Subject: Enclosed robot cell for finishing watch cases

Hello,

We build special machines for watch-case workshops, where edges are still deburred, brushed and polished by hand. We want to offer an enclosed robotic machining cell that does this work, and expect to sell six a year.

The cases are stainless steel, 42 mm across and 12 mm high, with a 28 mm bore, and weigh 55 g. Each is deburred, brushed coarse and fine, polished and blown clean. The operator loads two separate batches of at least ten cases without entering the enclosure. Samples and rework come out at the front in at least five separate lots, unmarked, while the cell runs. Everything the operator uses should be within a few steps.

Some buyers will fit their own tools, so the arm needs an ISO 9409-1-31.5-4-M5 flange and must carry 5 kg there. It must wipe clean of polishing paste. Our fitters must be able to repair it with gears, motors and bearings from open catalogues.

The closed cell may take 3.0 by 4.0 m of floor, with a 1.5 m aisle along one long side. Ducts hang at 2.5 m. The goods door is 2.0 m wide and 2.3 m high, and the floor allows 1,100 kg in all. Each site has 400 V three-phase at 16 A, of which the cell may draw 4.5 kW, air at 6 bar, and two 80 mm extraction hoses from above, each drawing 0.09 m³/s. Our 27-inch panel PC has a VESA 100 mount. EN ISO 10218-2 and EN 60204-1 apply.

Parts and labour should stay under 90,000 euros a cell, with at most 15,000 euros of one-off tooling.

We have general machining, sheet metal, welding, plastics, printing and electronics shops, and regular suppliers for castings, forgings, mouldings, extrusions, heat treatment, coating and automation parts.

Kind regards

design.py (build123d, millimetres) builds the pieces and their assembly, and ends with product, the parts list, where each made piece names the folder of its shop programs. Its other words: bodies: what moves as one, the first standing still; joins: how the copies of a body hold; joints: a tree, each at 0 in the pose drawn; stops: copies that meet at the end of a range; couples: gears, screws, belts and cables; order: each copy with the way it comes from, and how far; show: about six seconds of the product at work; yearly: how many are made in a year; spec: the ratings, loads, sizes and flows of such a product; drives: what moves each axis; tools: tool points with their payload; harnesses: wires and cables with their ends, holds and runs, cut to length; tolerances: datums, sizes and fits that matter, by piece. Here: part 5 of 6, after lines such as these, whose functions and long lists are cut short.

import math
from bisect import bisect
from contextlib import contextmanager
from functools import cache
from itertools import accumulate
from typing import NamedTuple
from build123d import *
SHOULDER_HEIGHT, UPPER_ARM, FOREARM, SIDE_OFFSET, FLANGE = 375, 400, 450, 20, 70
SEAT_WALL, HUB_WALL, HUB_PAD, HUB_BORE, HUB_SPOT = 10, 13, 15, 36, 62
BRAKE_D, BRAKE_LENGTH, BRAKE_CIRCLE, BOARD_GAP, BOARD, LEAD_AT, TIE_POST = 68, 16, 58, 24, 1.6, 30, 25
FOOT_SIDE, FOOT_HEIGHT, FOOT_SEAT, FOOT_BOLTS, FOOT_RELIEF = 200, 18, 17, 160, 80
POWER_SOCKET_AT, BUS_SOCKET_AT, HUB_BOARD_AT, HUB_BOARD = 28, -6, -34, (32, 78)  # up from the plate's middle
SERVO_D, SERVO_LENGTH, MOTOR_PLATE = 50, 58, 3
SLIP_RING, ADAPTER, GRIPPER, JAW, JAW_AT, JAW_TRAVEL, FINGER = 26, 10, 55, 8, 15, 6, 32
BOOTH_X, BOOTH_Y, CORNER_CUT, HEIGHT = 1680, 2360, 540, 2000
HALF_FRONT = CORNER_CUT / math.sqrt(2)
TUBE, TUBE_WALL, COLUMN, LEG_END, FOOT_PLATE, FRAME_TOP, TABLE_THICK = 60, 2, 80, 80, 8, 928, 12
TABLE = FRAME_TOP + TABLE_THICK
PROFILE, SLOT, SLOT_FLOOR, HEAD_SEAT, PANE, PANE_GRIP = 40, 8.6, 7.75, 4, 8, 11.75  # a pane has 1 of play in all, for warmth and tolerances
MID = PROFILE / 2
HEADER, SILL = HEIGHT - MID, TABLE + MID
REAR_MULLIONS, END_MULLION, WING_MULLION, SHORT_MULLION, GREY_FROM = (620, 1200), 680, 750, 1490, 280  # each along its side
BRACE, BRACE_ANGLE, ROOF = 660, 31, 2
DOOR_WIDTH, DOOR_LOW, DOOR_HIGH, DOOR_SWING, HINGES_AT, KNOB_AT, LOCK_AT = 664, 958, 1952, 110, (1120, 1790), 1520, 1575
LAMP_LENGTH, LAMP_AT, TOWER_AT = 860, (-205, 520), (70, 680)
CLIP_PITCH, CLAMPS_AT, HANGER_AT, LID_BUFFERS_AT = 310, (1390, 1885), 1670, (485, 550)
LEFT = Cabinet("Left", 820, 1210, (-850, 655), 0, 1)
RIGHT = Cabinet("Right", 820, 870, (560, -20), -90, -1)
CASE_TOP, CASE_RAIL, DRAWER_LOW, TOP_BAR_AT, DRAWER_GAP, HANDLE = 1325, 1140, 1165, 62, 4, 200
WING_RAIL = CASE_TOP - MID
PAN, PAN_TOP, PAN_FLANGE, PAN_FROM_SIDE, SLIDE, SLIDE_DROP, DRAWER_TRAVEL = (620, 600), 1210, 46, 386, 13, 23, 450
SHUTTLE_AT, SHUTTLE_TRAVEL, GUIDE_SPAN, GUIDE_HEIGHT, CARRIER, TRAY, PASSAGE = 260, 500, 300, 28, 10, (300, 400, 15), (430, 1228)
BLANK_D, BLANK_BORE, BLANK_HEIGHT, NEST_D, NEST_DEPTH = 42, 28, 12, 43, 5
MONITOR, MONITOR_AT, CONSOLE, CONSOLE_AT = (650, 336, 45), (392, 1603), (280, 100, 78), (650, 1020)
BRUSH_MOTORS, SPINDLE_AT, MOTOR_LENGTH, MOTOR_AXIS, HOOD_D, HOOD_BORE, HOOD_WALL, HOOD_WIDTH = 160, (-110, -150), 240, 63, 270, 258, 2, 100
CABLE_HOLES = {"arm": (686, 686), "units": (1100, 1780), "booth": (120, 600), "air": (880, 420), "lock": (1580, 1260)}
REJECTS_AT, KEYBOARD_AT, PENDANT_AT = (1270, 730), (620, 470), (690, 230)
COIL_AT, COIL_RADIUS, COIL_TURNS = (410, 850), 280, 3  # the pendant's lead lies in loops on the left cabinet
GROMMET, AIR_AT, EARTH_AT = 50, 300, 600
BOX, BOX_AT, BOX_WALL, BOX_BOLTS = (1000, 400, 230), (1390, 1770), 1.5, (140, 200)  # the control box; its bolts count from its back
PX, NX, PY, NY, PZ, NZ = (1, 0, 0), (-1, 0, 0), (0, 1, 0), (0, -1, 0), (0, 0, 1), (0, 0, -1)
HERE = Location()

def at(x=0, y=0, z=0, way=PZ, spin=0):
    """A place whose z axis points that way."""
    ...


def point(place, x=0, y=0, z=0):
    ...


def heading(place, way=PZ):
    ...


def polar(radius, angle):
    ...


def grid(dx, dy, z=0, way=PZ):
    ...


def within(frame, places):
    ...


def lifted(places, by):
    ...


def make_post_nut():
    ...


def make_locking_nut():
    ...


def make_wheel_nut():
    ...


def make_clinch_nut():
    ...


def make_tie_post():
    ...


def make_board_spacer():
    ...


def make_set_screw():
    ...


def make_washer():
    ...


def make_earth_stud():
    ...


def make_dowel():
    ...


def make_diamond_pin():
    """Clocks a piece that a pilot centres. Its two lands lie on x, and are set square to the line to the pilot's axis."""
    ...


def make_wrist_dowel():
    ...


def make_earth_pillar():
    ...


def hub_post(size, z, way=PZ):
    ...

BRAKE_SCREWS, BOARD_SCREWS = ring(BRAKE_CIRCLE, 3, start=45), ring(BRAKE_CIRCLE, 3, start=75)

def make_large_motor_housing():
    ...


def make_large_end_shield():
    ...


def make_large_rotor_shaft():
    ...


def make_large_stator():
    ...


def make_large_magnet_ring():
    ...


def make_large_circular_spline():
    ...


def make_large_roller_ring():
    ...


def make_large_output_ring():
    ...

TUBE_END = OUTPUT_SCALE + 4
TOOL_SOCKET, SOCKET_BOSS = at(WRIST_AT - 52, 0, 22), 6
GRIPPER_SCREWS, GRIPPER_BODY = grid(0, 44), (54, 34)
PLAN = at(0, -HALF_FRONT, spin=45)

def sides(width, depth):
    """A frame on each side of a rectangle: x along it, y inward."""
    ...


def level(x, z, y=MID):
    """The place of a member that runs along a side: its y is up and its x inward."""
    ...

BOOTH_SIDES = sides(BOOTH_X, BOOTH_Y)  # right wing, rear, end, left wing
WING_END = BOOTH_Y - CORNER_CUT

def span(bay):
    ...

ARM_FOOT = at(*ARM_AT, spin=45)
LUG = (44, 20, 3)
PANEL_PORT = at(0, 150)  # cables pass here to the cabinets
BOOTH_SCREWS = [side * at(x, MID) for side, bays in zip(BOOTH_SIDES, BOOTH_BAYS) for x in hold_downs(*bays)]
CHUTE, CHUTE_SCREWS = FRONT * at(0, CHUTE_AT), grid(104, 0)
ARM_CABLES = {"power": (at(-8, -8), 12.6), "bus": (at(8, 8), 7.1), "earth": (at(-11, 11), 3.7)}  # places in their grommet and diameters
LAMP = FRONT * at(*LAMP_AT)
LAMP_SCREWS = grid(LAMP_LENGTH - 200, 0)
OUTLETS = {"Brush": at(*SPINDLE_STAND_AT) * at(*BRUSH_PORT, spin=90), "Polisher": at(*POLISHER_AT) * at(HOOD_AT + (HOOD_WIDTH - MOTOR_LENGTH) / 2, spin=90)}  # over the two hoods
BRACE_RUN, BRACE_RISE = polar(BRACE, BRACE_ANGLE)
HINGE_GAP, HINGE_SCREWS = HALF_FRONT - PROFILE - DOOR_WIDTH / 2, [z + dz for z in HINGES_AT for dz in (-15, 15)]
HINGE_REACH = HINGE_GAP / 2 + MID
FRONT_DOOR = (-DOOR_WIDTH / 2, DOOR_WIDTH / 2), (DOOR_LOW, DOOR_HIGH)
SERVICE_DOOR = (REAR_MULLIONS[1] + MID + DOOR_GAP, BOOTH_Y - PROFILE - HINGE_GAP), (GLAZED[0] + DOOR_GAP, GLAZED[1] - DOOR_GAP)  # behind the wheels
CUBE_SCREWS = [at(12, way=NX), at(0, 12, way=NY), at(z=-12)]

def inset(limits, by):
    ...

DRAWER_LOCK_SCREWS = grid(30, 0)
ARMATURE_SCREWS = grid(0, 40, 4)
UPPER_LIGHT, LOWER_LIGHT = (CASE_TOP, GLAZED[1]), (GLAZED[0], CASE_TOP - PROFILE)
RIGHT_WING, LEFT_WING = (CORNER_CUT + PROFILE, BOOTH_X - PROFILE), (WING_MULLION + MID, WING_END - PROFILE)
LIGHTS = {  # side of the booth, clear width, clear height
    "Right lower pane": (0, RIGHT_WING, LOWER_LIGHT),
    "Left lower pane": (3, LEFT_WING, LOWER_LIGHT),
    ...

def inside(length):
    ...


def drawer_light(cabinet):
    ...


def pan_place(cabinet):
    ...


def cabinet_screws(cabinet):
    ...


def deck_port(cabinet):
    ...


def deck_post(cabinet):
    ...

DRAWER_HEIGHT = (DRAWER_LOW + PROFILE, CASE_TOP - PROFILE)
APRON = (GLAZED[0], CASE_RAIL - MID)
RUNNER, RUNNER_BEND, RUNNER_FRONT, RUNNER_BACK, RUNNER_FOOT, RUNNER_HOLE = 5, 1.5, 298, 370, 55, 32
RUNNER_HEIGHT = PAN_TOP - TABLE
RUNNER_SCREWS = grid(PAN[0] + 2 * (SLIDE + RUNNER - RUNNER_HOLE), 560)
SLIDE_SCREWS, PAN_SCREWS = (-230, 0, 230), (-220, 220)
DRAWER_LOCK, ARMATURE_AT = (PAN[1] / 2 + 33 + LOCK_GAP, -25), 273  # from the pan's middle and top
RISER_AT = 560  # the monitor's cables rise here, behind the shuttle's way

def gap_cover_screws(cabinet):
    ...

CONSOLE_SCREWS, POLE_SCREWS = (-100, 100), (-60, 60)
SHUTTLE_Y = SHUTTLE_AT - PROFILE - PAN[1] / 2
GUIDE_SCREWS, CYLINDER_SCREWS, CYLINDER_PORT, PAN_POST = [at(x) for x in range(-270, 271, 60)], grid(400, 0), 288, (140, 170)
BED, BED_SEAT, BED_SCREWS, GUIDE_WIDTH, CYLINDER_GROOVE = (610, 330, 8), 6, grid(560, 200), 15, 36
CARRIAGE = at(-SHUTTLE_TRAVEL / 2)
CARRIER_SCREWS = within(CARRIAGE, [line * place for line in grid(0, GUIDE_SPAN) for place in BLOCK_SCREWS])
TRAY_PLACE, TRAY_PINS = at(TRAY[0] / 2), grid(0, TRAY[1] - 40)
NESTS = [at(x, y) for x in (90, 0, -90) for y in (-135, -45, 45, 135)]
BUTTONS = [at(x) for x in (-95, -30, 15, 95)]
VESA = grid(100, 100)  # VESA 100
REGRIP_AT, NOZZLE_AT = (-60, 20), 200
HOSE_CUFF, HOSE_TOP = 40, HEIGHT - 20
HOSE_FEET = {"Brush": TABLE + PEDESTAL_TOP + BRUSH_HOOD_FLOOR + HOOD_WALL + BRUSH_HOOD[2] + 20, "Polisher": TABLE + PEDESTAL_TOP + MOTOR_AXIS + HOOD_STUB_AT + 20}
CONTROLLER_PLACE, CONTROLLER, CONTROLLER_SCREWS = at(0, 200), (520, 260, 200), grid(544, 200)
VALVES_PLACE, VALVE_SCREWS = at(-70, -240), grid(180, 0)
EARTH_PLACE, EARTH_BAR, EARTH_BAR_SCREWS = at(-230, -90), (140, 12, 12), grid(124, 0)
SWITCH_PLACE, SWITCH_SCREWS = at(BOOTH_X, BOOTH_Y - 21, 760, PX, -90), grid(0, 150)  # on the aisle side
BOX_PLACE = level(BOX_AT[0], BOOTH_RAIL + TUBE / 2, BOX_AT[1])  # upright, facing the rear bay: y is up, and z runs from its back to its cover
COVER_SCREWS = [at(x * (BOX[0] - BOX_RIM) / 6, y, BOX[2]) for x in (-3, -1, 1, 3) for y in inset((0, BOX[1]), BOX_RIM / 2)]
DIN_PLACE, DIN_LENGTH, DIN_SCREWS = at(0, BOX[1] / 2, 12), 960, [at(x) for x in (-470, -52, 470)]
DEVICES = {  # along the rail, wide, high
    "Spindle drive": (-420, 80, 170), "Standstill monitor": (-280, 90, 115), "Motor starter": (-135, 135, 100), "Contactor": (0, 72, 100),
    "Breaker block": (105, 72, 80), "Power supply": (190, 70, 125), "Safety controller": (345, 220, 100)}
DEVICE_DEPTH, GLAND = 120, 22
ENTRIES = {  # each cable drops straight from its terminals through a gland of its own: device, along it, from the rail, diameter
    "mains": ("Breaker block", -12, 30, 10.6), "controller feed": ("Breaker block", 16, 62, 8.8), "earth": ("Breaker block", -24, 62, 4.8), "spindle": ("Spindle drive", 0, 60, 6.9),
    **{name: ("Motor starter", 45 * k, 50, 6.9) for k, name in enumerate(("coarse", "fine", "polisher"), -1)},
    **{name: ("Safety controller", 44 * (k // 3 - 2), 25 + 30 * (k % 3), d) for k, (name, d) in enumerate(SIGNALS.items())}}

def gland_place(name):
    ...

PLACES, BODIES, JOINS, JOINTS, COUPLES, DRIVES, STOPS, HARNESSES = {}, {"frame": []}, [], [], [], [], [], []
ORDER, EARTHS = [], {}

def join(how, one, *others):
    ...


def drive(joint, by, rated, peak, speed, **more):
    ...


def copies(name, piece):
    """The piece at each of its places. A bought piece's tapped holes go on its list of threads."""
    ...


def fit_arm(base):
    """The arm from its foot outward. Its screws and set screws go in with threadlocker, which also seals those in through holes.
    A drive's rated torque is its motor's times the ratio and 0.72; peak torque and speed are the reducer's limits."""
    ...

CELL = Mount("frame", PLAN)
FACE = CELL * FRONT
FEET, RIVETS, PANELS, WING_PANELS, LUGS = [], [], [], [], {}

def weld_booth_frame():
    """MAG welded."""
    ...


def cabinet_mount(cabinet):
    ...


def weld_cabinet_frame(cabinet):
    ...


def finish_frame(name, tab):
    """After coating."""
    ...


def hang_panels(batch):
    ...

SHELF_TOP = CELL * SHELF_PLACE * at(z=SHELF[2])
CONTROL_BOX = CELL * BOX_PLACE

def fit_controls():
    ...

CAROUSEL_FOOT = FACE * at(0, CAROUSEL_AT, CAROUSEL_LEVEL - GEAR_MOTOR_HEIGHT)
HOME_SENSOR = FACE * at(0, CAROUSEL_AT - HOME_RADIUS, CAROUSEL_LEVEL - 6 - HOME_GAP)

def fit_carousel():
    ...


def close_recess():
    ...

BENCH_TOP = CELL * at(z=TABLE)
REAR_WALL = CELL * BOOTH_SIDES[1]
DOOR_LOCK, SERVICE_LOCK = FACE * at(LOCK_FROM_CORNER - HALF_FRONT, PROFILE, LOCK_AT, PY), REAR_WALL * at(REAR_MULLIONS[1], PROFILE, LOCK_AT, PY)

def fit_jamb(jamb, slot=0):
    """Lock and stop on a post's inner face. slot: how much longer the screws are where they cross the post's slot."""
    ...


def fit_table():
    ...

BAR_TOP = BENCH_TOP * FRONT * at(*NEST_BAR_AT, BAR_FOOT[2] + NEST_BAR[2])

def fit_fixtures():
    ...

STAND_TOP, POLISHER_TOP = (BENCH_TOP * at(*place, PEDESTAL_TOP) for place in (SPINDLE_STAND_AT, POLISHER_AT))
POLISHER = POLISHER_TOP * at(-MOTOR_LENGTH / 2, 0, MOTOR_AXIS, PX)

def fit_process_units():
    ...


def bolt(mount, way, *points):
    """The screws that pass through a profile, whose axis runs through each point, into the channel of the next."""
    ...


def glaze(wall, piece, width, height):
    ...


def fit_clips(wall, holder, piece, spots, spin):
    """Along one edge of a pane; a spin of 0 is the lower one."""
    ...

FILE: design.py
def clip_panel(wall, rails, length, height):
    count = round(length / CLIP_PITCH)
    for holder, z, spin in zip(rails, height, (0, 180)):
        fit_clips(wall, holder, "Panel clip", [(length / 2 + CLIP_PITCH * (k - (count - 1) / 2), z) for k in range(count)], spin)


def fit_cube(corner):
    corner.put("Corner cube")
    corner.screws("Cap", 6, 20, CUBE_SCREWS, 60)


def fit_booth():
    walls = [CELL * side for side in BOOTH_SIDES]
    right, rear, end, left = walls
    mullions = [[], list(zip(REAR_MULLIONS, ("Braced mullion", "Mullion"))), [(END_MULLION, "Braced mullion")], [(WING_MULLION, "Wing mullion")]]
    right.put("Right wing sill", level(0, SILL))
    for wall, piece, row in zip(walls[1:], ("Rear sill", "End sill", "Left wing sill"), mullions[1:]):
        with wall.group(piece, travel=HEIGHT - TABLE):
            wall.put(piece, level(0, SILL))
            for x, upright in row:
                wall.put(upright, at(x, MID))
                bolt(wall, NZ, (x, MID, SILL))
            if wall is rear:
                fit_jamb(SERVICE_LOCK, 15)
    CELL.screws("Button", 6, 50, lifted(BOOTH_SCREWS, SILL + HEAD_SEAT))
    for wall, piece in zip(walls[1:], ("Wing post", "Hinge post", "Rear post")):
        wall.put(piece, at(MID, MID))
        bolt(wall, NY, (MID, MID, SILL))
    lights = [(walls[side], piece, width, height) for piece, (side, width, height) in LIGHTS.items()]
    for light in lights[:2]:
        glaze(*light)
    right.put("Right transom", level(0, WING_RAIL), travel=HEIGHT - CASE_TOP)
    bolt(rear, NY, (MID, MID, WING_RAIL))
    with left.group("left transom", travel=HEIGHT - CASE_TOP):
        left.put("Left transom", level(0, WING_RAIL))
        left.put("Short mullion", at(SHORT_MULLION, MID))
        bolt(left, NZ, (SHORT_MULLION, MID, WING_RAIL))
    bolt(left, NX, (WING_MULLION, MID, WING_RAIL))
    for light in lights[2:]:
        glaze(*light)
    rear.put("Pane joiner", at(GREY_FROM, MID), travel=HEIGHT - TABLE)
    FACE.put("Door header", level(0, HEADER))
    bolt(FACE, PZ, *((side * (HALF_FRONT - MID), MID, HEADER) for side in (-1, 1)))
    posts = ((CORNER_CUT + MID,), REAR_MULLIONS, (END_MULLION,), (WING_MULLION, SHORT_MULLION, WING_END - MID))
    for wall, piece, row in zip(walls, ("Right wing header", "Rear header", "End header", "Left wing header"), posts):
        wall.put(piece, level(0, HEADER))
        bolt(wall, PZ, *((x, MID, HEADER) for x in row))
    for wall in walls[1:]:
        fit_cube(wall * at(MID, MID, HEADER))
    for wall, post, x, spin in ((right, "Wing post-1", RIGHT_WING[1], 90), (left, "Rear post-1", PROFILE, -90)):
        fit_clips(wall, post, "Pane clip", [(x, z) for z in CLAMPS_AT], spin)
    left.each("Hanger knob", [at(MID, 0, HANGER_AT, NY)])
    rear.put("Roof beam", level(0, HEADER, BOOTH_X / 2))
    for wall in (right, end):
        bolt(wall, NY, (BOOTH_X / 2, MID, HEADER))
    for wall, piece, x, way in ((rear, "Brace", REAR_MULLIONS[0], 1), (end, "End brace", END_MULLION, -1)):
        low = (x, PROFILE + MID, HEADER - BRACE_RISE)
        wall.put(piece, Plane(low, x_dir=(-way * BRACE_RISE, 0, BRACE_RUN), z_dir=(way * BRACE_RUN, 0, BRACE_RISE)).location, PY)
        wall.screws("Button", 6, 50, lifted([at(*low, PY), at(x + way * BRACE_RUN, PROFILE + MID, HEADER, PY)], HEAD_SEAT))


CEILING = CELL * at(z=HEIGHT)


def fit_roof():
    with CEILING.group("left roof"):
        CEILING.put("Left roof")
        CEILING.put("Lamp", LAMP, NZ)
        (CEILING * LAMP).screws("Button", 6, 16, lifted(LAMP_SCREWS, ROOF))
        CEILING.put("Signal tower", at(*TOWER_AT, ROOF))
        CEILING.each("Ring nut", [at(*TOWER_AT, 0, NZ)])
    hoses = {}
    for (name, outlet), stub in zip(OUTLETS.items(), ("Hood stub-2", "Hood stub-1")):
        with (line := CELL * outlet).group(name + " hose"):
            hoses[name] = line.put(name + " hose")
            join("clamp", hoses[name], *line.each("Hose clip", [at(z=HOSE_TOP - 24), at(z=HOSE_FEET[name] + 24, way=NZ)]))
        join("press", hoses[name], stub)
    with CEILING.group("right roof"):
        CEILING.put("Right roof")
        for name, outlet in OUTLETS.items():
            over, under = CEILING * outlet * at(z=ROOF), CEILING * outlet * at(way=NZ)
            for face, side in ((over, "outer"), (under, "inner")):
                with face.group(f"{name} {side} stub"):
                    join("weld", face.put("Stub flange"), stub := face.put("Extraction stub", at(z=2)))  # TIG
                if face is over:
                    over.screws("Button", 6, 14, lifted(CHUTE_SCREWS, 2))
            under.each("Locking nut", lifted(CHUTE_SCREWS, 2))
            join("press", hoses[name], stub)
    CEILING.screws("Button", 6, 25, lifted(BOOTH_SCREWS, ROOF))


def fit_door(name, wall, sizes, pieces, buffer, post_screws):
    """pieces: lock stile, rail, pane and hinge stile. post_screws: their length."""
    width, height = sizes
    (near, far), rails, hinge = inset(width, MID), inset(height, MID), width[1] + HINGE_GAP / 2
    pivot, door = wall * at(hinge, -8), wall.of(name)
    (pivot * at(z=HINGES_AT[0])).joint(name, "hinge", name, range=[0, DOOR_SWING])
    with door.group(name, NY):
        closing = door.put(pieces[0], at(near, MID))
        for z in rails:
            door.put(pieces[1], level(0, z), PX)
        door.put(pieces[2], at(sum(width) / 2, MID + PANE / 2, sum(height) / 2, NY), PX, span(width))
        hanging = door.put(pieces[3], at(far, MID), PX)
        for x, way in ((near, NX), (far, PX)):
            bolt(door, way, *((x, MID, z) for z in rails))
        door.each("Door knob", [at(near, 0, KNOB_AT, NY)])
        inner = door * at(near, PROFILE, LOCK_AT, PY)
        inner.put("Lock armature")
        inner.screws("Button", 6, 30, ARMATURE_SCREWS)
        leaves = [pivot.step([pivot.copy("Post leaf", at(z=z)), pivot.of(name).copy("Door leaf", at(z=z))], NY) for z in HINGES_AT]
        door.screws("Button", 6, 30, [at(far, -6, z, NY) for z in HINGE_SCREWS])
    wall.screws("Button", 6, post_screws, [at(hinge + HINGE_REACH, -6, z, NY) for z in HINGE_SCREWS])
    STOPS.extend([{"joint": name, "at": 0, "between": [closing, buffer]}, {"joint": name, "at": DOOR_SWING, "between": [hanging, leaves[0][0]]}])


def pan_mount(cabinet):
    return cabinet_mount(cabinet) * pan_place(cabinet) * at(z=PAN_TOP)


def shuttle_line(cabinet):
    return pan_mount(cabinet).of(cabinet.name.lower() + " drawer") * at(0, SHUTTLE_Y, BED_SEAT, spin=90 - 90 * cabinet.inward)


def pan_posts(cabinet):
    return [at(side * cabinet.inward * PAN_POST[0], PAN_POST[1], -2, NZ) for side in (1, -1)]


HOSE_POSTS, CASE_SILLS, FRONT_RAILS = {}, {}, {}


def drawer_lock(cabinet):
    return pan_mount(cabinet) * Plane((cabinet.inward * (PAN[0] / 2 + SLIDE), *DRAWER_LOCK), x_dir=NY, z_dir=(-cabinet.inward, 0, 0)).location


def fit_shuttle(cabinet):
    name, line = cabinet.name.lower() + " shuttle", shuttle_line(cabinet)
    shuttle = line.joint(name, "slide", name, PX, range=[0, SHUTTLE_TRAVEL])
    below = lambda places, z=0: [place * at(z=z - BED_SEAT, way=NZ) for place in places]
    with line.group(name + " bed"):
        line.put("Shuttle bed", at(z=-BED_SEAT))
        for side in grid(0, GUIDE_SPAN):
            line.step([line.copy("Guide rail", side), shuttle.copy("Guide block", CARRIAGE * side)])
            line.screws("Button", 5, 12, below(within(side, GUIDE_SCREWS)))
        cylinder = line.step([line.copy("Shuttle cylinder"), shuttle.copy("Shuttle piston", CARRIAGE)])
        line.screws("Button", 5, 12, below(CYLINDER_SCREWS))
    line.screws("Button", 6, 10, below(BED_SCREWS, -2))
    drive(name, cylinder, 130, 150, 300)
    STOPS.extend({"joint": name, "at": end, "between": cylinder} for end in (0, SHUTTLE_TRAVEL))
    carrier = shuttle.put("Tray carrier", at(z=GUIDE_HEIGHT))
    shuttle.screws("Cap", 4, 16, lifted(CARRIER_SCREWS, GUIDE_HEIGHT + CARRIER))
    seat = shuttle * TRAY_PLACE * at(z=GUIDE_HEIGHT + CARRIER)
    join("press", carrier, *seat.each("Dowel", lifted(TRAY_PINS, -7)))
    tray = seat.put("Tray")
    for work in seat.each("Case blank", lifted(NESTS[:6] if cabinet is LEFT else NESTS[-3:], TRAY[2] - NEST_DEPTH)):
        join("rests", work, tray)


def fit_drawer(cabinet):
    name, case, pan = cabinet.name.lower() + " drawer", cabinet_mount(cabinet), pan_mount(cabinet)
    drawer, front = pan.joint(name, "slide", name, NY, range=[0, DRAWER_TRAVEL]), case.of(name)
    cheeks = [Plane((side * (PAN[0] / 2 + SLIDE), 0, -SLIDE_DROP), x_dir=NY, z_dir=(-side, 0, 0)).location for side in (-1, 1)]
    stiles = (drawer_light(cabinet)[0] - MID, drawer_light(cabinet)[1] + MID)
    with case.group(name, travel=250):
        drawer.put("Drawer pan", at(way=NZ))
        for cheek in cheeks:
            channel, buffer, slide = (pan * cheek).step([pan.copy("Slide channel", cheek), pan.copy("Slide buffer", cheek), drawer.copy("Slide bar", cheek)], NZ)
            join("press", channel, buffer)
            (drawer * cheek).screws("Button", 4, 8, [at(x, 0, SLIDE + 2) for x in SLIDE_SCREWS])
        HOSE_POSTS[cabinet].extend(drawer.each("Tie post", pan_posts(cabinet)))
        drawer.each("Post nut", [place * at(z=-2, way=NZ) for place in pan_posts(cabinet)])
        keeper = drawer * at(cabinet.inward * ARMATURE_AT, PAN[1] / 2, DRAWER_LOCK[1], PY, 90)
        keeper.put("Lock armature")
        keeper.screws("Button", 6, 14, ARMATURE_SCREWS)
        keeper.each("Locking nut", [place * at(z=-6, way=NZ) for place in ARMATURE_SCREWS], 30)
        fit_shuttle(cabinet)
        with front.group(name + " front", NY):
            front.put(cabinet.name + " handle rail", level(0, DRAWER_LOW + MID))
            glaze(front, cabinet.name + " drawer front", drawer_light(cabinet), DRAWER_HEIGHT)
            front.put(cabinet.name + " drawer rail", level(0, CASE_TOP - MID))
            for x, way in zip(stiles, (NX, PX)):
                stile = front.put("Drawer stile", at(x, MID, spin=90 + 90 * way[0]), way)
                bolt(front, way, (x, MID, DRAWER_LOW + MID), (x, MID, CASE_TOP - MID))
            grip = front * at(cabinet.width / 2, 0, DRAWER_LOW + MID, NY)
            grip.put("Handle")
            grip.screws("Cap", 6, 35, grid(HANDLE, 0, 10), 75)
        drawer.screws_on_washers("Button", 30, [at(x, 2 - PAN[1] / 2, DRAWER_LOW + MID - PAN_TOP, PY) for x in PAN_SCREWS])
    for cheek in cheeks:
        (pan * cheek).screws("Button", 4, 10, [at(x, 0, -RUNNER, NZ) for x in SLIDE_SCREWS])
    drawer_lock(cabinet).put("Drawer lock", way=NX)
    drawer_lock(cabinet).screws("Button", 5, 12, [place * at(z=-RUNNER, way=NZ) for place in DRAWER_LOCK_SCREWS])
    STOPS.extend([{"joint": name, "at": 0, "between": [slide, buffer]}, {"joint": name, "at": DRAWER_TRAVEL, "between": [channel, slide]}])


def fit_case(cabinet):
    name, case, pan, w, d = cabinet.name, cabinet_mount(cabinet), pan_mount(cabinet), cabinet.width, cabinet.depth
    walls = [case * side for side in sides(w, d)]
    join("press", case.put(name + " deck", at(z=FRAME_TOP)), case.put("Table grommet", deck_port(cabinet) * at(z=TABLE)))
    HOSE_POSTS[cabinet] = [case.put("Tie post", deck_post(cabinet) * at(z=TABLE))]
    pieces = "Console sill" if cabinet is LEFT else name + " case sill", name + " side sill", name + " case sill", name + " side sill"
    CASE_SILLS[cabinet] = [wall.put(piece, level(0, SILL)) for wall, piece in zip(walls, pieces)]
    case.screws("Button", 6, 50, lifted(cabinet_screws(cabinet), SILL + HEAD_SEAT))
    for side, piece in ((-1, "Left runner"), (1, "Right runner")):
        pan.put(piece, Plane((side * (PAN[0] / 2 + SLIDE + RUNNER), 0, 0), x_dir=(0, -side, 0), z_dir=(-side, 0, 0)).location)
    pan.screws("Button", 6, 16, lifted(RUNNER_SCREWS, RUNNER - RUNNER_HEIGHT))
    ends = ((MID, NX), (w - MID, PX))
    for wall, piece in ((walls[0], "Case front post"), (walls[2], "Case rear post")):
        for x, way in ends:
            wall.put(piece, at(x, MID, spin=90 + 90 * way[0]))
            bolt(wall, way, (x, MID, SILL))
    glaze(case, name + " apron", inside(w), APRON)
    FRONT_RAILS[cabinet] = case.put(name + " case rail", level(0, CASE_RAIL), travel=200)
    for x, way in ends:
        bolt(case, way, (x, MID, CASE_RAIL))
    for y, piece in ((MID, " gap strip"), (d - MID, " gap strip" if cabinet is LEFT else " rear gap strip")):
        (inner_side(cabinet) * at(0, cabinet.inward * (y - d / 2) + PANE / 2)).put(name + piece, at(way=NY), travel=CASE_TOP - TABLE)
    fit_drawer(cabinet)


def inner_side(cabinet):
    """The middle of the side that faces the booth, with x toward it."""
    return cabinet_mount(cabinet) * at(cabinet.width * (cabinet.inward > 0), cabinet.depth / 2, spin=90 - 90 * cabinet.inward)


def bolt_to_booth(cabinet):
    """Sill to sill, once the cabinet is levelled: the trays then keep their places before the arm."""
    side, places = inner_side(cabinet), [at(0, y - cabinet.depth / 2, SILL, PX) for y in cabinet.links]
    side.each(cabinet.name + " link spacer", places, path=[(0, 0, 500)])
    side.screws("Cap", 6, round(cabinet.gap) + 50, lifted(places, cabinet.gap + MID + HEAD_SEAT))


def close_case(cabinet):
    name, case, w, d = cabinet.name, cabinet_mount(cabinet), cabinet.width, cabinet.depth
    walls, ends = [case * side for side in sides(w, d)], ((MID, NX), (w - MID, PX))
    glaze(walls[2], name + " case back", inside(w), LOWER_LIGHT)
    glaze(walls[2 + cabinet.inward], name + " case side", inside(d), LOWER_LIGHT)
    corners = [wall * at(MID, MID, WING_RAIL) for wall in walls[2:]]
    with case.group(name + " lid"):
        back_rail = walls[2].put(name + " case rail", level(0, WING_RAIL))
        for corner in corners:
            corner.put("Corner cube")
        top_rails = [case.put(name + piece, at(x, spin=90) * level(0, WING_RAIL, 0)) for (x, _), piece in zip(ends, (" first top rail", " second top rail"))]
        for corner in corners:
            corner.screws("Cap", 6, 20, CUBE_SCREWS[:2], 60)
        case.put(name + " case top", at(w / 2, (TOP_BAR_AT + MID + d - PROFILE) / 2, WING_RAIL - SLOT / 2), NY, d)
        case.put("Monitor bar" if cabinet is LEFT else name + " case rail", level(0, WING_RAIL, TOP_BAR_AT), NY, 100)
        for x, way in ends:
            bolt(case, way, (x, TOP_BAR_AT, WING_RAIL))
    bolt(case, PZ, *((x, MID, WING_RAIL) for x, _ in ends))
    for corner in corners:
        corner.screws("Cap", 6, 20, CUBE_SCREWS[2:], 60)
    clip_panel(case, (CASE_SILLS[cabinet][0], FRONT_RAILS[cabinet]), w, APRON)
    clip_panel(walls[2 + cabinet.inward], (CASE_SILLS[cabinet][2 + cabinet.inward], top_rails[cabinet is RIGHT]), d, LOWER_LIGHT)
    if cabinet is RIGHT:
        join("snap", back_rail, *case.each("Lid buffer", [at(x, d - MID, CASE_TOP) for x in LID_BUFFERS_AT], 20))
    top = inner_side(cabinet) * at(z=CASE_TOP)
    top.put(name + " gap cover")
    top.screws_on_washers("Button", 30, gap_cover_screws(cabinet))


DESK = cabinet_mount(LEFT) * at(CONSOLE_AT[0], -CONSOLE[1] / 2, CONSOLE_AT[1])
DISPLAY = cabinet_mount(LEFT) * at(MONITOR_AT[0], TOP_BAR_AT - 4, MONITOR_AT[1], NY)
LID = cabinet_mount(LEFT) * at(z=WING_RAIL - SLOT / 2 + PANE)


def fit_operator_station():
    case = cabinet_mount(LEFT)
    with DESK.group("console", NY):
        DESK.put("Console", at(way=NZ))
        for piece, place in zip(("Selector", "Push button", "Push button", "Stop button"), BUTTONS):
            DESK.put(piece, place)
        DESK.each("Ring nut", [place * at(z=-2, way=NZ) for place in BUTTONS], 90)
    case.screws_on_washers("Button", 30, [at(CONSOLE_AT[0] + x, -2, SILL, NY) for x in CONSOLE_SCREWS])
    foot = case * at(MONITOR_AT[0], TOP_BAR_AT, CASE_TOP)
    with foot.group("monitor stand"):
        base, pole = foot.put("Monitor foot"), foot.put("Monitor pole", at(0, 20, 6))
        join("weld", pole, base, DISPLAY.put("Monitor plate", at(z=-4)))
    foot.screws("Button", 6, 30, [at(x, 0, 6) for x in POLE_SCREWS])
    DISPLAY.step([DISPLAY.copy("Monitor"), DISPLAY.copy("Screen")])
    DISPLAY.screws("Cap", 4, 12, [place * at(z=-4, way=NZ) for place in VESA])
    for piece, place in (("Keyboard", KEYBOARD_AT), ("Pendant", PENDANT_AT)):
        join("rests", LID.put(piece, at(*place)), "Left case top-1")


# ---------------------------------------------------------------- wiring
def plug(mount, on, by, out=PZ, **more):
    return {"on": on, "by": by, "at": point(mount.frame), "out": heading(mount.frame, out), "row": heading(mount.frame, PX), **more}


def tie(mount, to, along):
    return {"tie": to, "at": point(mount.frame), "along": heading(mount.frame, along)}


def via(mount, *points):
    return [point(mount.frame, *p) for p in points]


TOOL_LINE = (("TOOL", "brown"), ("A", "white"), ("GND", "blue"), ("B", "black"))  # M8, A-coded: 24 V on pin 1, 0 V on pin 3, the pair across them
PHASES = (("U", "brown"), ("V", "black"), ("W", "grey"))
MOTOR_AMPS, BRAKE_AMPS, ENCODER_AMPS, GRIPPER_AMPS = (1.8, 1.8, 1.0, 1.0, 0.5, 0.5), 0.26, 0.05, 0.6
ARM_POWER = [f"{net}{n}" for n in range(1, 7) for net, _ in PHASES] + ["BRAKE+", "BRAKE-"] + ["PE"] * 4
ARM_BUS = [f"{net}{n}" for n in range(1, 8) for net in "AB"] + ["VIN", "GND"]  # a pair for each axis, and the seventh for the gripper
BESIDE_POST, TWISTED, TO_BOARD = 7, (210, 215, 228, 228), (72, 40, 73, 40)


def wire_arm(port, joints, forearm, motors, cover, wrist, hand):
    """One loom of fine-stranded PTFE wires. It twists in each hollow shaft, loose in a braid, between a tie post on either side."""
    # All its wires have the phases' 600 V insulation, so that they may share the loom (EN 60204-1).
    ends = {"power": plug(port * at(POWER_SOCKET_AT, 0, -6, NZ, 90), "Power socket-1", "Micro-Fit 2x12"), "hub": {"board": "Hub board-1", "ref": "J2", "keyed": "colour"}}
    holds = {}
    for n, joint in enumerate(joints, 1):
        back, (hub, post) = joint["back"], joint["hub"]
        ends[f"motor{n}"] = plug(back * at(LEAD_AT, 0, BOARD_GAP + 4), joint["stator"], "Micro-Fit 2x2", fitted_in_place=True)
        ends[f"bus{n}"] = {"board": joint["board"], "ref": "J1", "fitted_in_place": True}
        holds[f"back{n}"] = tie(back * BOARD_SCREWS[1] * at(z=BOARD_GAP + TIE_POST - 2, spin=195) * at(0, BESIDE_POST), joint["post"], PX)
        holds[f"hub{n}"] = tie(hub * hub_post(joint["size"], HUB_WALL + TIE_POST - 4) * at(0, -BESIDE_POST), post, PZ if n == 1 else PX)
        HARNESSES.append({"name": f"J{n} brake", "after": joint["post"], "runs": [["coil", 38, "plug"]],
                          "ends": {"coil": plug(back * at(LEAD_AT - 1, -8, BRAKE_LENGTH), joint["brake"], "lead", pitch=1.5), "plug": {"board": joint["board"], "ref": "J2"}},
                          "wires": [[net, f"coil.{pin}", f"plug.{pin}", "AWG26 PTFE 600 V " + colour, 0.25] for pin, (net, colour) in enumerate((("BRAKE+", "orange"), ("BRAKE-", "violet")), 1)]})
    for n, motor in enumerate(motors, 5):
        ends[f"motor{n}"] = plug(motor["side"] * at(0, 10.5, -SERVO_LENGTH, NZ), motor["case"], "Micro-Fit 2x2", fitted_in_place=True)
        ends[f"bus{n}"] = plug(motor["side"] * at(0, -10, -SERVO_LENGTH, NZ), motor["case"], "JST PHD 2x6", fitted_in_place=True)
    ends["tool"] = plug(cover * TOOL_SOCKET * at(z=-10, way=NZ), "Tool socket-1", "solder", out=(-0.8, 0, 0.6), pitch=1.4, row=heading(cover.frame, PY))
    holds["fork3"] = breakout(joints[2]["back"], (12, -10, 58), PX)
    holds["fork6"] = {"at": point(forearm.frame, 56, 20, 18), "along": heading(forearm.frame, (0.9, 0.44, 0))}
    holds["fork5"] = {"at": point(forearm.frame, 117, -22, 22), "along": heading(forearm.frame, NY)}
    runs = [["power", 125, "back1"], ["hub", 135, "back1"]]
    for n, joint in enumerate(joints, 1):
        back, (hub, _) = joint["back"], joint["hub"]
        lead = ["back3", 62, "fork3"] if n == 3 else [f"back{n}", 80, *via(back, (12, 8, 56)), f"motor{n}"]
        bow = via(hub, (14, -6, 24)) if n == 4 else []  # J4's slack lies in the forearm, where it has room
        runs += [lead, [f"back{n}", TO_BOARD[n - 1], f"bus{n}"], {"via": [f"back{n}", TWISTED[n - 1], *via(back, (0, 0, TUBE_END + 4)), *via(hub, (0, 0, 7)), *bow, f"hub{n}"], "cover": "braid"}]
    upper, _ = joints[1]["hub"]
    for name, out in (("shoulder", NX), ("upper arm", PY), ("elbow", PX)):
        top, pillar = EARTHS[name]
        ends[name + " earth"] = plug(top, pillar, "ring M4", out, row=heading(top.frame), fitted_in_place=True)
    runs += [["hub1", 60, "shoulder earth"], ["hub2", 65, *via(upper, (-25, 35, 42)), "upper arm earth"], ["fork3", 35, "motor3"], ["fork3", 45, "elbow earth"]]
    runs += [["hub1", 80, "back2"], {"via": ["hub2", 420, *via(upper, (UPPER_ARM / 2, 18, 30)), "hub3"], "cover": "braid"}, ["back3", 56, "back4"], ["hub4", 32, "fork6"], ["fork6", 45, "motor6"], ["fork6", 56, "bus6"],
             ["fork6", 102, *via(forearm, (85, 26, 26), (113, 5, 28)), "fork5"], ["fork5", 55, "motor5"], ["fork5", 40, "bus5"], ["fork5", 135, *via(forearm, (150, -38, 0), (190, -44, 0)), "tool"]]
    strand = lambda gauge, colour: f"AWG{gauge} PTFE flex 600 V {colour}"
    contact = lambda net, k=1: f"power.{ARM_POWER.index(net) + k}"
    wires = [[f"{net}{n}", contact(f"{net}{n}"), f"motor{n}.{pin}", strand(22 if n < 3 else 24, colour), amps] for n, amps in enumerate(MOTOR_AMPS, 1) for pin, (net, colour) in enumerate(PHASES, 1)]
    earths = (("motor1.4", "motor2.4"), ("elbow earth.1", "motor3.4", "motor4.4"), ("motor6.4", "motor5.4"), ("shoulder earth.1", "upper arm earth.1"))  # looped on in twin crimps
    wires += [["PE", near, far, strand(22, "green-yellow")] for k, chain in enumerate(earths, 1) for near, far in zip((contact("PE", k), *chain), chain)]
    # The brakes hang on a pair of their own, which only the controller's safe brake output feeds; the encoders stay on through a stop.
    for pin, net, colour, source, amps in ((5, "+24V", "red", "hub.23", ENCODER_AMPS), (7, "GND", "blue", "hub.22", ENCODER_AMPS), (9, "BRAKE+", "orange", contact("BRAKE+"), BRAKE_AMPS), (11, "BRAKE-", "violet", contact("BRAKE-"), BRAKE_AMPS)):
        for k, n in enumerate((1, 2, 3, 4, 6, 5)):
            wires.append([net, source, f"bus{n}.{pin}", strand(26 if amps == ENCODER_AMPS else 24, colour), round((6 - k) * amps, 2)])
            source = f"bus{n}.{pin + 1}"
    wires += [[net, source, end, strand(26, colour), GRIPPER_AMPS] for net, source, end, colour in (("GND", "hub.24", "tool.3", "black"), ("TOOL", "hub.25", "tool.1", "red"))]
    pairs = [{"kind": "3x0.08 screened robot cable, twisted pair and drain, PTFE flex 600 V", "d": 1.8, "from": "hub", "to": end,
              "cores": [[f"A{n}>A", str(2 * n - 1), str(a), "white", 0.03], [f"B{n}>B", str(2 * n), str(b), "blue", 0.03], ["GND", str(14 + n), "3", "black", 0]]}
             for n, (end, a, b) in enumerate([*((f"bus{axis}", 1, 2) for axis in range(1, 7)), ("tool", 2, 4)], 1)]
    HARNESSES.append({"name": "Arm", "after": "Twist belt-1", "ends": ends, "holds": holds, "runs": runs, "wires": wires, "cables": pairs})
    HARNESSES.append({"name": "Bus socket", "after": "Hub board-1", "runs": [{"via": ["socket", 60, "plug"], "cover": "twisted"}],
                      "ends": {"socket": plug(port * at(BUS_SOCKET_AT, 0, -2, NZ, 90), "Bus socket-1", "lead", pitch=0.8), "plug": {"board": "Hub board-1", "ref": "J1"}},
                      "wires": [[net, f"socket.{pin}", f"plug.{pin}", strand(26, {"A": "white", "B": "blue", "V": "red", "G": "black"}[net[0]]), 0.9 if pin > 14 else 0.03] for pin, net in enumerate(ARM_BUS, 1)]})
    cores = [[net, str(pin), str(pin), colour, GRIPPER_AMPS] for pin, (net, colour) in enumerate(TOOL_LINE, 1)]
    for name, start, end, way in (("Wrist loop", plug(cover * TOOL_SOCKET * at(z=9, spin=90), "Tool socket-1", "M8 4", exit=heading(cover.frame, PX)), plug(wrist * at(FLANGE + 10, -30, 0, NY), "Slip ring stator-1", "lead", pitch=1), [200, *via(wrist, (30, -105, 0))]),
                                  ("Gripper lead", plug(hand * at(22, 0, SLIP_RING - 4, PX), "Slip ring rotor-1", "lead", pitch=1),
                                   plug(hand * at(GRIPPER_BODY[0] / 2, 0, SLIP_RING + ADAPTER + 38, PX, 90), "Gripper-1", "M8 4", exit=heading(hand.frame, NZ)), [59])):
        HARNESSES.append({"name": name, "ends": {"a": start, "b": end}, "runs": [{"via": ["a", *way, "b"], "cover": "sleeve"}], "cables": [{"kind": "4x0.14 robot cable", "d": 3.4, "from": "a", "to": "b", "cores": cores}]})


THREE_PHASE, MOTOR, LOW_VOLTAGE, LOCK = "L1 L2 L3 N PE", "U V W PE", "+24V GND", "+24V GND LOCK SHUT1 SHUT2 LOCKED1 LOCKED2 FAULT"
PENDANT_SAFETY = "TEST1 STOP1 ENABLE1 TEST2 STOP2 ENABLE2"  # two channels, each on its own test pulses; the robot controller loops them through to the safety controller
COLOURS = {"PE": "green-yellow", "N": "blue", "GND": "blue"}
CUT_LENGTHS = {
    "Contactor feed": [139],
    "Starter feed": [131],
    "Drive feed": [525],
    "Supply feed": [130],
    "Wheel sensing": [180],
    "Spindle sensing": [140],
    "Control supply": [114],
    "Contactor coils": [360],
    "Starter control": [570],
    "Standstill": [775],
    "Drive network": [950],
    "Mains": [450, 200],
    "Switched mains": [300, 810, 155],
    "Air supply": [185, 1295],
    "Controller feed": [155, 390, 720],
    "Signals": [380, 445, 1080, 150, 630, 135, 670, 150, 715],
    "Earth feed": [155, 720, 765],
    "Earth": [845, 255, 280, 410, 670, 200],
    "Arm power": [960, 435, 165],
    "Arm bus": [1070, 500, 145],
    "Carousel": [150, 305, 480, 795, 655],
    "Home sensor": [225],
    "Process units": [555, 155, 490, 730, 155, 495, 625, 155, 685, 1070, 155, 505, 620],
    "Blow-off": [980, 890, 215],
    "Service lock": [150, 825, 930, 425, 575],
    "Booth": [570, 995, 675, 235, 655, 355, 215, 675, 150, 465, 150, 510, 150, 555],
    "Left cabinet": [230, 215, 310, 355, 750, 140, 430, 305, 330, 320, 305, 470, 460, 295, 440, 785, 150, 560, 150, 605, 150, 580, 135, 625, 150, 650, 360, 505, 545, 780, 790, 5445, 480, 185, 120, 80, 80],
    "Right cabinet": [295, 285, 435, 790, 750, 140, 430, 315, 325, 320, 300, 1295, 615, 210, 615, 450, 150, 415, 150, 465],
}


def cable(start, end, nets, mm2, amps, kind="cable"):
    nets, shades = nets.split(), "brown black grey white pink violet red orange".split()
    cores = [[net, str(pin), str(pin), COLOURS.get(net, shades[(pin - 1) % 8]), amps * (net != "PE")] for pin, net in enumerate(nets, 1)]
    return {"kind": f"{len(nets)}x{mm2} {kind}", "from": start, "to": end, "cores": cores}


def ethernet(start, end):
    return {"kind": "Cat6", "d": 5.5, "from": start, "to": end}


def hose(start, end, d=4):
    return {"kind": f"PU hose {d}x{0.625 * d:g}", "d": d, "from": start, "to": end}


def terminal(device, x, depth, by, side=PY):
    """On a device's top or underside. All 400 V wires end in ferrules, in fixed screw terminals."""
    more = {"pitch": 7.6} if by == "ferrule" else {"keyed": "label"}
    return plug(CONTROL_BOX * DIN_PLACE * at(DEVICES[device][0] + x, side[1] * DEVICE_DEPTH / 2, depth, side), device + "-1", by, **more)


def field(name, by):
    """The inner end of a cable that leaves the control box."""
    return terminal(*ENTRIES[name][:3], by, NY) | {"fitted_in_place": True}


def gland(name):
    return breakout(CONTROL_BOX * gland_place(name), (0, 0, GLAND / 2), PZ) | {"by": "Control box-1"}


def membrane(key, place=HERE):
    return breakout(BENCH_TOP * at(*CABLE_HOLES[key]) * place, (0, 0, -0.5), PZ) | {"by": key.capitalize() + " grommet-1"}


def under_box(name):
    """Below its gland a cable turns toward the back of the box; those further in front pass lower."""
    depth = ENTRIES[name][2]
    x, y, z = point(BOX_PLACE * gland_place(name), z=GLAND + 40 + depth / 2)
    return point(PLAN, x - 45 - depth / 4, y, z)


def controller(x, z, by, side=NY):
    return plug(SHELF_TOP * CONTROLLER_PLACE * at(x, side[1] * CONTROLLER[1] / 2, z, side), "Robot controller-1", by, keyed="label")


def earth_bar(x):
    return plug(SHELF_TOP * EARTH_PLACE * at(x, 0, EARTH_BAR[2]), "Earth bar-1", "ferrule", pitch=10)


def valve(x, y, by="fitting"):
    return plug(SHELF_TOP * VALVES_PLACE * at(x, y, 70), "Valve terminal-1", by)


def breakout(mount, place, along):
    return {"at": point(mount.frame, *place), "along": heading(mount.frame, along)}


def lug(name, d):
    """A tie round a bundle of that diameter and one of the frame's lugs."""
    mount, copy = LUGS[name]
    return tie(mount * at(z=LUG[1] + d / 2 + 0.5), copy, PY)


def bond(name, out):
    """The ring terminal under an earth stud."""
    face, stud = EARTHS[name]
    return plug(face, stud, "ring M6", out, row=heading(face.frame))


EARTH_WIRE = "2.5 mm2 green-yellow"


def loom(name, ends, holds, runs, *cables, after="Pendant-1", **more):
    """A harness; each stretch of its runs takes the next of its cut lengths."""
    lengths = iter(CUT_LENGTHS[name])
    runs = [run if isinstance(run, dict) else {"via": run} for run in runs]
    for run in runs:
        run["via"] = [item for step in run["via"][:-1] for item in ([step, next(lengths)] if isinstance(step, str) else [step])] + run["via"][-1:]
    HARNESSES.append({"name": name, "after": after, "ends": ends, "holds": holds, "runs": runs, "cables": list(cables), **more})


def link(name, start, end, way, kind, *sizes):
    """One cable from plug to plug. way: points in the plan, and ties."""
    holds = {f"tie{k}": step for k, step in enumerate(way) if isinstance(step, dict)}
    run = [f"tie{k}" if isinstance(step, dict) else point(PLAN, *step) if isinstance(step, tuple) else step for k, step in enumerate(way)]
    loom(name, {"a": start, "b": end}, holds, [["a", *run, "b"]], kind("a", "b", *sizes))


def leave_box(ends, holds, runs, hold, cables):
    """Adds the branches from the safety controller, through their glands, to a hold. cables: the poles of each plug, 0 for a network's."""
    for name, poles in cables.items():
        ends[name + " out"], holds[name + " gland"] = field(name, f"pluggable 3.81 {poles}" if poles else "RJ45"), gland(name)
        runs.append({"via": [name + " out", name + " gland", under_box(name), hold], **({"cover": "sleeve"} if name == "buttons" else {})})


def wire_box():
    spindle, monitor, starter, contactor, main, supply, safety = DEVICES
    for name, start, end, nets, mm2, amps in (("Contactor feed", (main, -10, 25), (contactor, 10, 25), "L1 L2 L3 PE", 1.5, 5.5), ("Starter feed", (contactor, -15, 55), (starter, 40, 55), "L1 L2 L3 PE", 1.5, 3.7),
                                              ("Drive feed", (contactor, -15, 85), (spindle, 0, 85), "L1 L2 L3 PE", 1.5, 1.8), ("Supply feed", (main, 0, 60), (supply, 0, 60), "L1 N PE", 1.5, 1.2),
                                              ("Wheel sensing", (starter, -20, 25), (monitor, 0, 25), "U1 V1 W1 U2 V2 W2 U3 V3 W3", 0.75, 0.01), ("Spindle sensing", (spindle, 20, 55), (monitor, -20, 55), "U V W", 0.75, 0.01)):
        link(name, terminal(*start, "ferrule"), terminal(*end, "ferrule"), [], cable, nets, mm2, amps)
    link("Control supply", terminal(supply, 0, 25, "ferrule"), terminal(safety, -85, 25, "ferrule"), [], cable, LOW_VOLTAGE, 1.5, 7.5)
    over = lambda device, x, depth: via(CONTROL_BOX * DIN_PLACE, (DEVICES[device][0] + x + (-45 if device == safety else 45), 140, depth))
    for name, start, end, nets, amps in (("Contactor coils", (-70, 80), (contactor, 18, 85), "COIL1 COIL2 GND BACK", 0.3), ("Starter control", (-20, 92), (starter, 0, 94), "COARSE FINE POLISH GND TRIP", 0.3),
                                         ("Standstill", (30, 92), (monitor, 0, 108), "+24V GND STILL1 STILL2", 0.35)):
        by = f"pluggable 3.81 {len(nets.split())}"
        link(name, terminal(safety, *start, by), terminal(*end, by), over(safety, *start) + over(*end), cable, nets, 0.5, amps)
    link("Drive network", terminal(safety, 80, 90, "RJ45"), terminal(spindle, 0, 140, "RJ45"), via(CONTROL_BOX, (330, 350, 135), (-330, 350, 150)), ethernet)

def wire_shelf():
    outside = lambda x: {"by": "open", "at": point(PLAN, x, BOOTH_Y + 40, 10), "out": heading(PLAN, PZ)}
    switch = lambda x: plug(CELL * SWITCH_PLACE * at(x, 65, 36, PY), "Main switch-1", "M23 5", keyed="label")
    link("Mains", outside(BOOTH_X + 40), switch(-20), [lug("mains", 11)], cable, THREE_PHASE, 2.5, 10.3)
    link("Switched mains", switch(20), field("mains", "ferrule"), [lug("feed", 11), (1720, 2290, 170), (1640, 2230, 120), (1540, 2000, 115), (1470, 1880, 150), gland("mains")], cable, THREE_PHASE, 2.5, 10.3)
    link("Air supply", outside(AIR_AT), valve(-70, 0), [lug("air", 8), (110, 2000, 280), (100, 1550, 330), (180, 1350, 400)], hose, 8)
    link("Controller feed", field("controller feed", "ferrule"), controller(220, 150, "M23 5", PY),
         [gland("controller feed"), under_box("controller feed"), lug("controller feed", 9), (930, 1905, 215), (800, 2040, 380), (690, 2050, 396)], cable, THREE_PHASE, 1.5, 3.6)
    ends = {"torque off": controller(160, 90, "M12 12", PY), "robot network": controller(100, 90, "RJ45", PY), "valves": valve(70, 0, "M12 7")}
    holds, runs = {"beam": lug("signals", 13)}, [["beam", *via(CELL, (640, 2030, 320)), "torque off"], ["beam", *via(CELL, (590, 2030, 300)), "robot network"], ["beam", *via(CELL, (750, 1990, 262), (745, 1600, 252), (520, 1340, 420)), "valves"]]
    leave_box(ends, holds, runs, "beam", {"torque off": 10, "robot network": 0, "valves": 7})
    loom("Signals", ends, holds, runs, cable("torque off out", "torque off", "STO1 STO2 GND BACK " + PENDANT_SAFETY, 0.25, 0.1), ethernet("robot network out", "robot network"),
         cable("valves out", "valves", "AIR OUT1 BACK1 OUT2 BACK2 BLOW GND", 0.25, 0.2))
    loom("Earth feed", {"box": field("earth", "ferrule"), "bar": earth_bar(48)}, {"gland": gland("earth"), "tie": lug("earth feed", 5)},
         [["box", "gland", under_box("earth"), "tie", *via(CELL, (730, 1680, 252), (700, 1560, 252), (330, 1490, 290)), "bar"]], wires=[["PE", "box.1", "bar.1", "6 mm2 green-yellow"]])
    studs = {"frame": bond("frame", NX), "front": bond("front", NX), "rear": bond("rear", NX), "arm": bond("arm", NY) | {"fitted_in_place": True}}
    holds = {"beam": lug("earth", 9), "table": membrane("arm", ARM_CABLES["earth"][0])}
    runs = [{"via": ["bar", *via(CELL, (200, 1480, 520), (400, 1350, 800)), "beam"], "cover": "ties"}, *(["beam", *via(CELL, (470, 1110, 820)), name] for name in ("frame", "front")),
            ["beam", *via(CELL, (470, 1110, 800), (510, 1220, 820)), "rear"], ["beam", *via(CELL * at(*CABLE_HOLES["arm"]), (-60, 120, 800), (-11, 11, 880)), "table", "arm"]]
    loom("Earth", {"bar": earth_bar(-30), **studs}, holds, runs, wires=[["PE", f"bar.{pin}", name + ".1", EARTH_WIRE] for pin, name in enumerate(studs, 1)])


def wire_motors(port):
    link("Arm power", controller(120, 150, "heavy-duty 24") | {"fitted_in_place": True}, plug(port * at(POWER_SOCKET_AT, 0, 100), "Power socket-1", "heavy-duty 24", drawn="Power plug-1"),
         [(640, 1100, 400), (790, 900, 450), lug("power", 13), membrane("arm", ARM_CABLES["power"][0])], cable, " ".join(ARM_POWER), 0.5, max(MOTOR_AMPS), "screened cable")
    link("Arm bus", controller(210, 150, "M12 17") | {"fitted_in_place": True}, plug(port * at(BUS_SOCKET_AT, 0, 21), "Bus socket-1", "M12 17"),
         [(700, 1350, 396), (1040, 980, 410), lug("bus", 7), membrane("arm", ARM_CABLES["bus"][0])], cable, " ".join(ARM_BUS), 0.14, 0.9, "screened cable, twisted pairs")
    link("Carousel", field("carousel", "pluggable 3.81 4"), plug(CAROUSEL_FOOT * at(52, 0, 56, PX), "Carousel motor-1", "M12 4"),
         [gland("carousel"), under_box("carousel"), lug("carousel low", 7), lug("carousel column", 7), (940, 1100, 340), lug("carousel", 7), (690, 480, 306)], cable, "+24V D+ GND D-", 0.5, 1.5, "screened cable")  # M12, A-coded: 24 V on pin 1, 0 V on pin 3
    link("Home sensor", plug(HOME_SENSOR * at(z=-45, way=NZ), "Home sensor-1", "lead", pitch=1), plug(CAROUSEL_FOOT * at(46, -16, 56, NY), "Carousel motor-1", "M8 3"), [], cable, "+24V GND HOME", 0.14, 0.01)
    units = {"coarse": (STAND_TOP * at(-BRUSH_MOTORS / 2, 80, 95, PY), "Brush motor-1", 1.1, via(CELL, (900, 1830, 1400))), "fine": (STAND_TOP * at(BRUSH_MOTORS / 2, 80, 95, PY), "Brush motor-2", 1.1, []),
             "spindle": (STAND_TOP * at(*SPINDLE_AT) * at(-44, 0, 45, NX), "Spindle-1", 1.8, via(CELL, (980, 1810, 1240), (720, 1790, 1370), (610, 1600, 1400))), "polisher": (POLISHER * at(0, 80, 120, PY), "Polishing motor-1", 1.5, [])}
    ends, holds, runs = {}, {"column": lug("units", 17), "table": membrane("units")}, [{"via": ["column", "table"], "cover": "ties"}]
    for name, (socket, motor, _, way) in units.items():
        ends |= {name: plug(socket, motor, "M12 power 4", keyed="label"), name + " out": field(name, "ferrule")}
        holds[name + " gland"] = gland(name)
        runs += [[name + " out", name + " gland", *(via(CELL, (1440, 1440, 140), (1340, 1590, 170)) if name == "spindle" else [under_box(name)]), "column"], ["table", *way, name]]
    loom("Process units", ends, holds, runs, *(cable(name + " out", name, MOTOR, 0.75, unit[2], "screened cable") for name, unit in units.items()))


def lock_socket(jamb, n):
    return plug(jamb * at(10, 45, 22, PY), f"Guard lock-{n}", "M12 8")


def wire_booth():
    link("Blow-off", valve(40, 20), plug(BAR_TOP * at(NOZZLE_AT, 8.5, 11, PY), "Air nozzle-1", "fitting"), [(800, 1360, 760), lug("nozzle", 4), (1020, 800, 830), (930, 500, 820), membrane("air")], hose)
    link("Service lock", field("service lock", "pluggable 3.81 8"), lock_socket(SERVICE_LOCK, 2),
         [gland("service lock"), under_box("service lock"), (1000, 2170, 220), lug("service lock low", 7), (1050, 1830, 380), (1350, 1700, 700), lug("service lock column", 7), membrane("lock")], cable, LOCK, 0.25, 0.25)
    ends = {"door lock": lock_socket(DOOR_LOCK, 1), "lamp": plug(CEILING * LAMP * at(-LAMP_LENGTH / 2, 0, -62, NX), "Lamp-1", "M12 2"), "tower": plug(CEILING * at(*TOWER_AT, ROOF - 12, NZ), "Signal tower-1", "M12 4")}
    post = lambda name: tie(LUGS[name][0] * at(-BESIDE_POST - 2, 0, TIE_POST / 2), LUGS[name][1], PY)
    holds = {"root": lug("booth low", 12), "column": lug("booth column", 12), "beam": lug("booth", 12), "table": membrane("booth"), "low": post("low"), "high": post("high")}
    runs = [["root", "column", *via(CELL, (820, 1450, 660), (300, 1350, 800)), "beam", *via(CELL * at(*CABLE_HOLES["booth"]), (20, 120, 820)), "table", "low", *via(CELL, (50, 600, LOCK_AT)), "high"],
            ["low", "door lock"], ["high", "tower"], ["high", *via(CELL, (70, 760, 1870), (80, 1080, 1920)), "lamp"]]
    leave_box(ends, holds, runs, "root", {"door lock": 8, "lamp": 2, "tower": 4})
    loom("Booth", ends, holds, runs, cable("door lock out", "door lock", LOCK, 0.25, 0.25), cable("lamp out", "lamp", LOW_VOLTAGE, 0.5, 1), cable("tower out", "tower", "RED AMBER GND GREEN", 0.25, 0.1))


def wire_cabinet(cabinet):
    """The frame's earth, the drawer's lock, and the shuttle's two hoses and sensor cable, which cross the drawer's travel in a loop between two posts."""
    n, case, line = 1 + (cabinet is RIGHT), cabinet_mount(cabinet), shuttle_line(cabinet)
    panel = next(mount for mount, piece, *_ in WING_PANELS if piece == cabinet.name + " wing panel") * PANEL_PORT
    lock, sensors = cabinet.name + " lock", cabinet.name + " sensors"
    ends = {"lock": plug(drawer_lock(cabinet) * at(0, -20 * cabinet.inward, 40, (0, -cabinet.inward, 0)), f"Drawer lock-{n}", "M12 8"),
            "sensors": plug(line * at(z=-5 - BED_SEAT, way=NZ), f"Shuttle cylinder-{n}", "M8 4", exit=heading(case.frame, PY)), "earth": bond(cabinet.name, NX), "earth bar": earth_bar(15 * n - 5)}
    for name, side in (("forth", -1), ("back", 1)):
        ends |= {name: plug(line * at(side * CYLINDER_PORT, 10 * cabinet.inward, -11 - BED_SEAT, (0, cabinet.inward, 0)), f"Shuttle cylinder-{n}", "fitting"), name + " valve": valve(40 * n - 80, 20 * side)}
    (low, high, far), posts = HOSE_POSTS[cabinet], within(pan_mount(cabinet), pan_posts(cabinet))
    holds = {"root": breakout(CELL, ((300, 1380, 520), (520, 1400, 520))[n - 1], PZ), "frame": lug(cabinet.name, (20, 12)[n - 1]), "out": breakout(panel, (0, 0, -70), NZ),
             "beam": lug(cabinet.name + " low", (16, 9)[n - 1]), "column": lug(cabinet.name + " column", (16, 9)[n - 1]),
             "deck": breakout(case * deck_port(cabinet), (0, 0, TABLE + 25), PZ), "low": tie(case * deck_post(cabinet) * at(BESIDE_POST, 0, TABLE + 20), low, PY),
             "high": tie(posts[0] * at(BESIDE_POST, 0, 20), high, (0, -0.93, 0.37)), "far": tie(posts[1] * at(0, 5, 14), far, PX)}
    runs = [*([end, "root"] for end in ("forth valve", "back valve", "earth bar")), {"via": ["root", "frame"], "cover": "spiral"}, ["deck", *via(pan_mount(cabinet), (250 * cabinet.inward, 0, -240), (290 * cabinet.inward, 280, -240)), "lock"],
            ["deck", "low", "high"], ["high", *via(pan_mount(cabinet), (220 * cabinet.inward, 90, -30)), "back"], ["high", *via(posts[0], (-40 * cabinet.inward, 50, 12)), "far", "forth"], ["high", *via(pan_mount(cabinet), (60 * cabinet.inward, 60, -28)), "sensors"]]
    cables = [cable(lock + " out", "lock", LOCK, 0.25, 0.25), hose("forth valve", "forth"), hose("back valve", "back"), cable(sensors + " out", "sensors", "+24V HOME GND OUT", 0.14, 0.02, "robot cable") | {"d": 3.4}]
    runs += [{"via": ["frame", *via(panel, (0, 0, 60), (0, 0, -20)), "out", *via(case * deck_port(cabinet), (0, 0, 880)), "deck"], "cover": "spiral"}, ["out", "earth"]]
    runs.append({"via": ["beam", "column", *([*via(CELL, (830, 1470, 470), (400, 1450, 450)), "root"] if cabinet is LEFT else ["frame"])], "cover": "ties"})
    leave_box(ends, holds, runs, "beam", {lock: 8, sensors: 4})
    wires = [["PE", "earth bar.1", "earth.1", EARTH_WIRE]]
    if cabinet is LEFT:
        wires += wire_operator_station(ends, holds, runs, cables)
    loom(cabinet.name + " cabinet", ends, holds, runs, *cables, wires=wires, after=f"@{cabinet.name} cabinet")


def wire_operator_station(ends, holds, runs, cables):
    """These branches rise in the gap between the booth and the left cabinet, before and behind the shuttle's way."""
    gap, riser, under = -LEFT.gap / 2, LEFT.corner[1] + RISER_AT, 35 - MONITOR[1] / 2
    ends |= {"pendant": plug(LID * at(*PENDANT_AT) * at(0, 113, 20, PY), "Pendant-1", "M12 12", after="Pendant-1"), "pendant out": controller(0, 70, "M12 12"),
             "screen": plug(DISPLAY * at(200, under, 10, NY), "Monitor-1", "pluggable 3.81 2", after="Pendant-1"), "network": plug(DISPLAY * at(170, under, 10, NY), "Monitor-1", "RJ45", after="Pendant-1")}
    leave_box(ends, holds, runs, "beam", {"screen": 2, "network": 0, "buttons": 12})
    coil = via(LID * at(*COIL_AT), *((*polar(COIL_RADIUS - 2 * k, 45 * k), 4) for k in range(8 * COIL_TURNS - 1)))
    holds |= {"riser": lug("riser", 12), "lid": breakout(CELL, (gap, riser, CASE_TOP + 15), PZ), "desk": breakout(DESK, (55, 20, -95), NX)}
    runs += [["pendant out", "root"],
             ["out", *via(CELL, (-150, 1000, 720), (-170, riser - 50, 810)), "riser", *via(CELL, (gap, riser, 875)), "lid"], *(["lid", *via(CELL, (-40, 1200, 1385), (-55, 1050, 1345), (-55, 820, 1345), (-200, 750, 1365)), end] for end in ("screen", "network")),
             ["lid", *via(CELL, (-70, 1290, 1390)), *coil, *via(LID, (600, 600, 25), (PENDANT_AT[0], 520, 30)), "pendant"],
             {"via": ["out", *via(CELL, (-90, 820, 740), (gap, 740, 800), (gap, 650, 860)), "desk"], "cover": "braid"}]
    cables += [cable("pendant out", "pendant", "+24V GND TX+ TX- RX+ RX- " + PENDANT_SAFETY, 0.14, 0.35, "screened cable"), cable("screen out", "screen", LOW_VOLTAGE, 0.75, 2.5), ethernet("network out", "network")]
    wires = []
    for name, unit, place, pins in zip(("MODE", "START", "RESET", "STOP"), ("Selector-1", "Push button-1", "Push button-2", "Stop button-1"), BUTTONS, (4, 2, 2, 4)):
        ends[name] = plug(DESK * place * at(z=-32, way=NZ), unit, "ferrule", pitch=4, after="Pendant-1")
        runs.append(["desk", name])
        wires += [[f"{name}{pin}", f"buttons out.{len(wires) + pin}", f"{name}.{pin}", "AWG22 blue", 0.05] for pin in range(1, pins + 1)]
    return wires


def wire_cell(port):
    wire_box()
    wire_shelf()
    wire_motors(port)
    wire_booth()
    wire_cabinet(LEFT)
    wire_cabinet(RIGHT)


# ---------------------------------------------------------------- the whole cell, in order
finish_frame("frame", weld_booth_frame())
fit_controls()
fit_carousel()
fit_table()
fit_fixtures()
fit_process_units()
ARM = BENCH_TOP * ARM_FOOT
with ARM.group("arm"):
    PORT_MOUNT, HAND = fit_arm(ARM)
for corner in grid(FOOT_BOLTS, FOOT_BOLTS, FOOT_SEAT):
    ARM.screws("Cap", 10, 40, [corner], path=[(0, 0, 60), (0, math.copysign(220, corner.position.Y), 0), (0, 0, 900)])
join("snap", PORT_MOUNT.put("Power plug", at(POWER_SOCKET_AT, 0, 32)), "Power socket-1")  # two sprung levers, drawn as latches
fit_booth()
fit_roof()
fit_door("door", FACE, FRONT_DOOR, ("Lock stile", "Door rail", "Door pane", "Hinge stile"), "Stop buffer-1", 16)
fit_door("service door", REAR_WALL, SERVICE_DOOR, ("Service lock stile", "Service door rail", "Splash panel", "Service hinge stile"), "Stop buffer-2", 30)
hang_panels(WING_PANELS)
for station in (LEFT, RIGHT):
    with cabinet_mount(station).group(station.name + " cabinet", (-station.inward, 0, 0), 300):
        finish_frame(station.name, weld_cabinet_frame(station))
        fit_case(station)
    bolt_to_booth(station)
    close_case(station)
fit_operator_station()
wire_cell(PORT_MOUNT)
CONTROL_BOX.put("Box cover", way=[(0, 0, 15), (0, 20, 0), (0, 0, 200)])
CONTROL_BOX.screws("Button", 5, 10, lifted(COVER_SCREWS, BOX_WALL))
close_recess()
hang_panels(PANELS)

if __name__ == "__main__":
    assembly = Compound(children=[
        *copies("Post nut", make_post_nut()),  # Post nut
        *copies("Locking nut", make_locking_nut()),  # Locking nut
        *copies("Wheel nut", make_wheel_nut()),  # Wheel nut
        *copies("Clinch nut", make_clinch_nut()),  # Clinch nut
        *copies("Tie post", make_tie_post()),  # Tie post
        *copies("Board spacer", make_board_spacer()),  # Board spacer
        *copies("Set screw", make_set_screw()),  # Set screw
        *copies("Washer", make_washer()),  # Washer
        *copies("Earth stud", make_earth_stud()),  # Earth stud
        *copies("Dowel", make_dowel()),  # Dowel
        *copies("Diamond pin", make_diamond_pin()),  # Diamond pin
        *copies("Wrist dowel", make_wrist_dowel()),  # Wrist dowel
        *copies("Earth pillar", make_earth_pillar()),  # Earth pillar
        *copies("Large motor housing", make_large_motor_housing()),  # Large motor housing
        *copies("Large end shield", make_large_end_shield()),  # Large end shield
        *copies("Large rotor shaft", make_large_rotor_shaft()),  # Large rotor shaft
        *copies("Large stator", make_large_stator()),  # Large stator
        *copies("Large magnet ring", make_large_magnet_ring()),  # Large magnet ring
        *copies("Large circular spline", make_large_circular_spline()),  # Large circular spline
        *copies("Large roller ring", make_large_roller_ring()),  # Large roller ring
        *copies("Large output ring", make_large_output_ring()),  # Large output ring
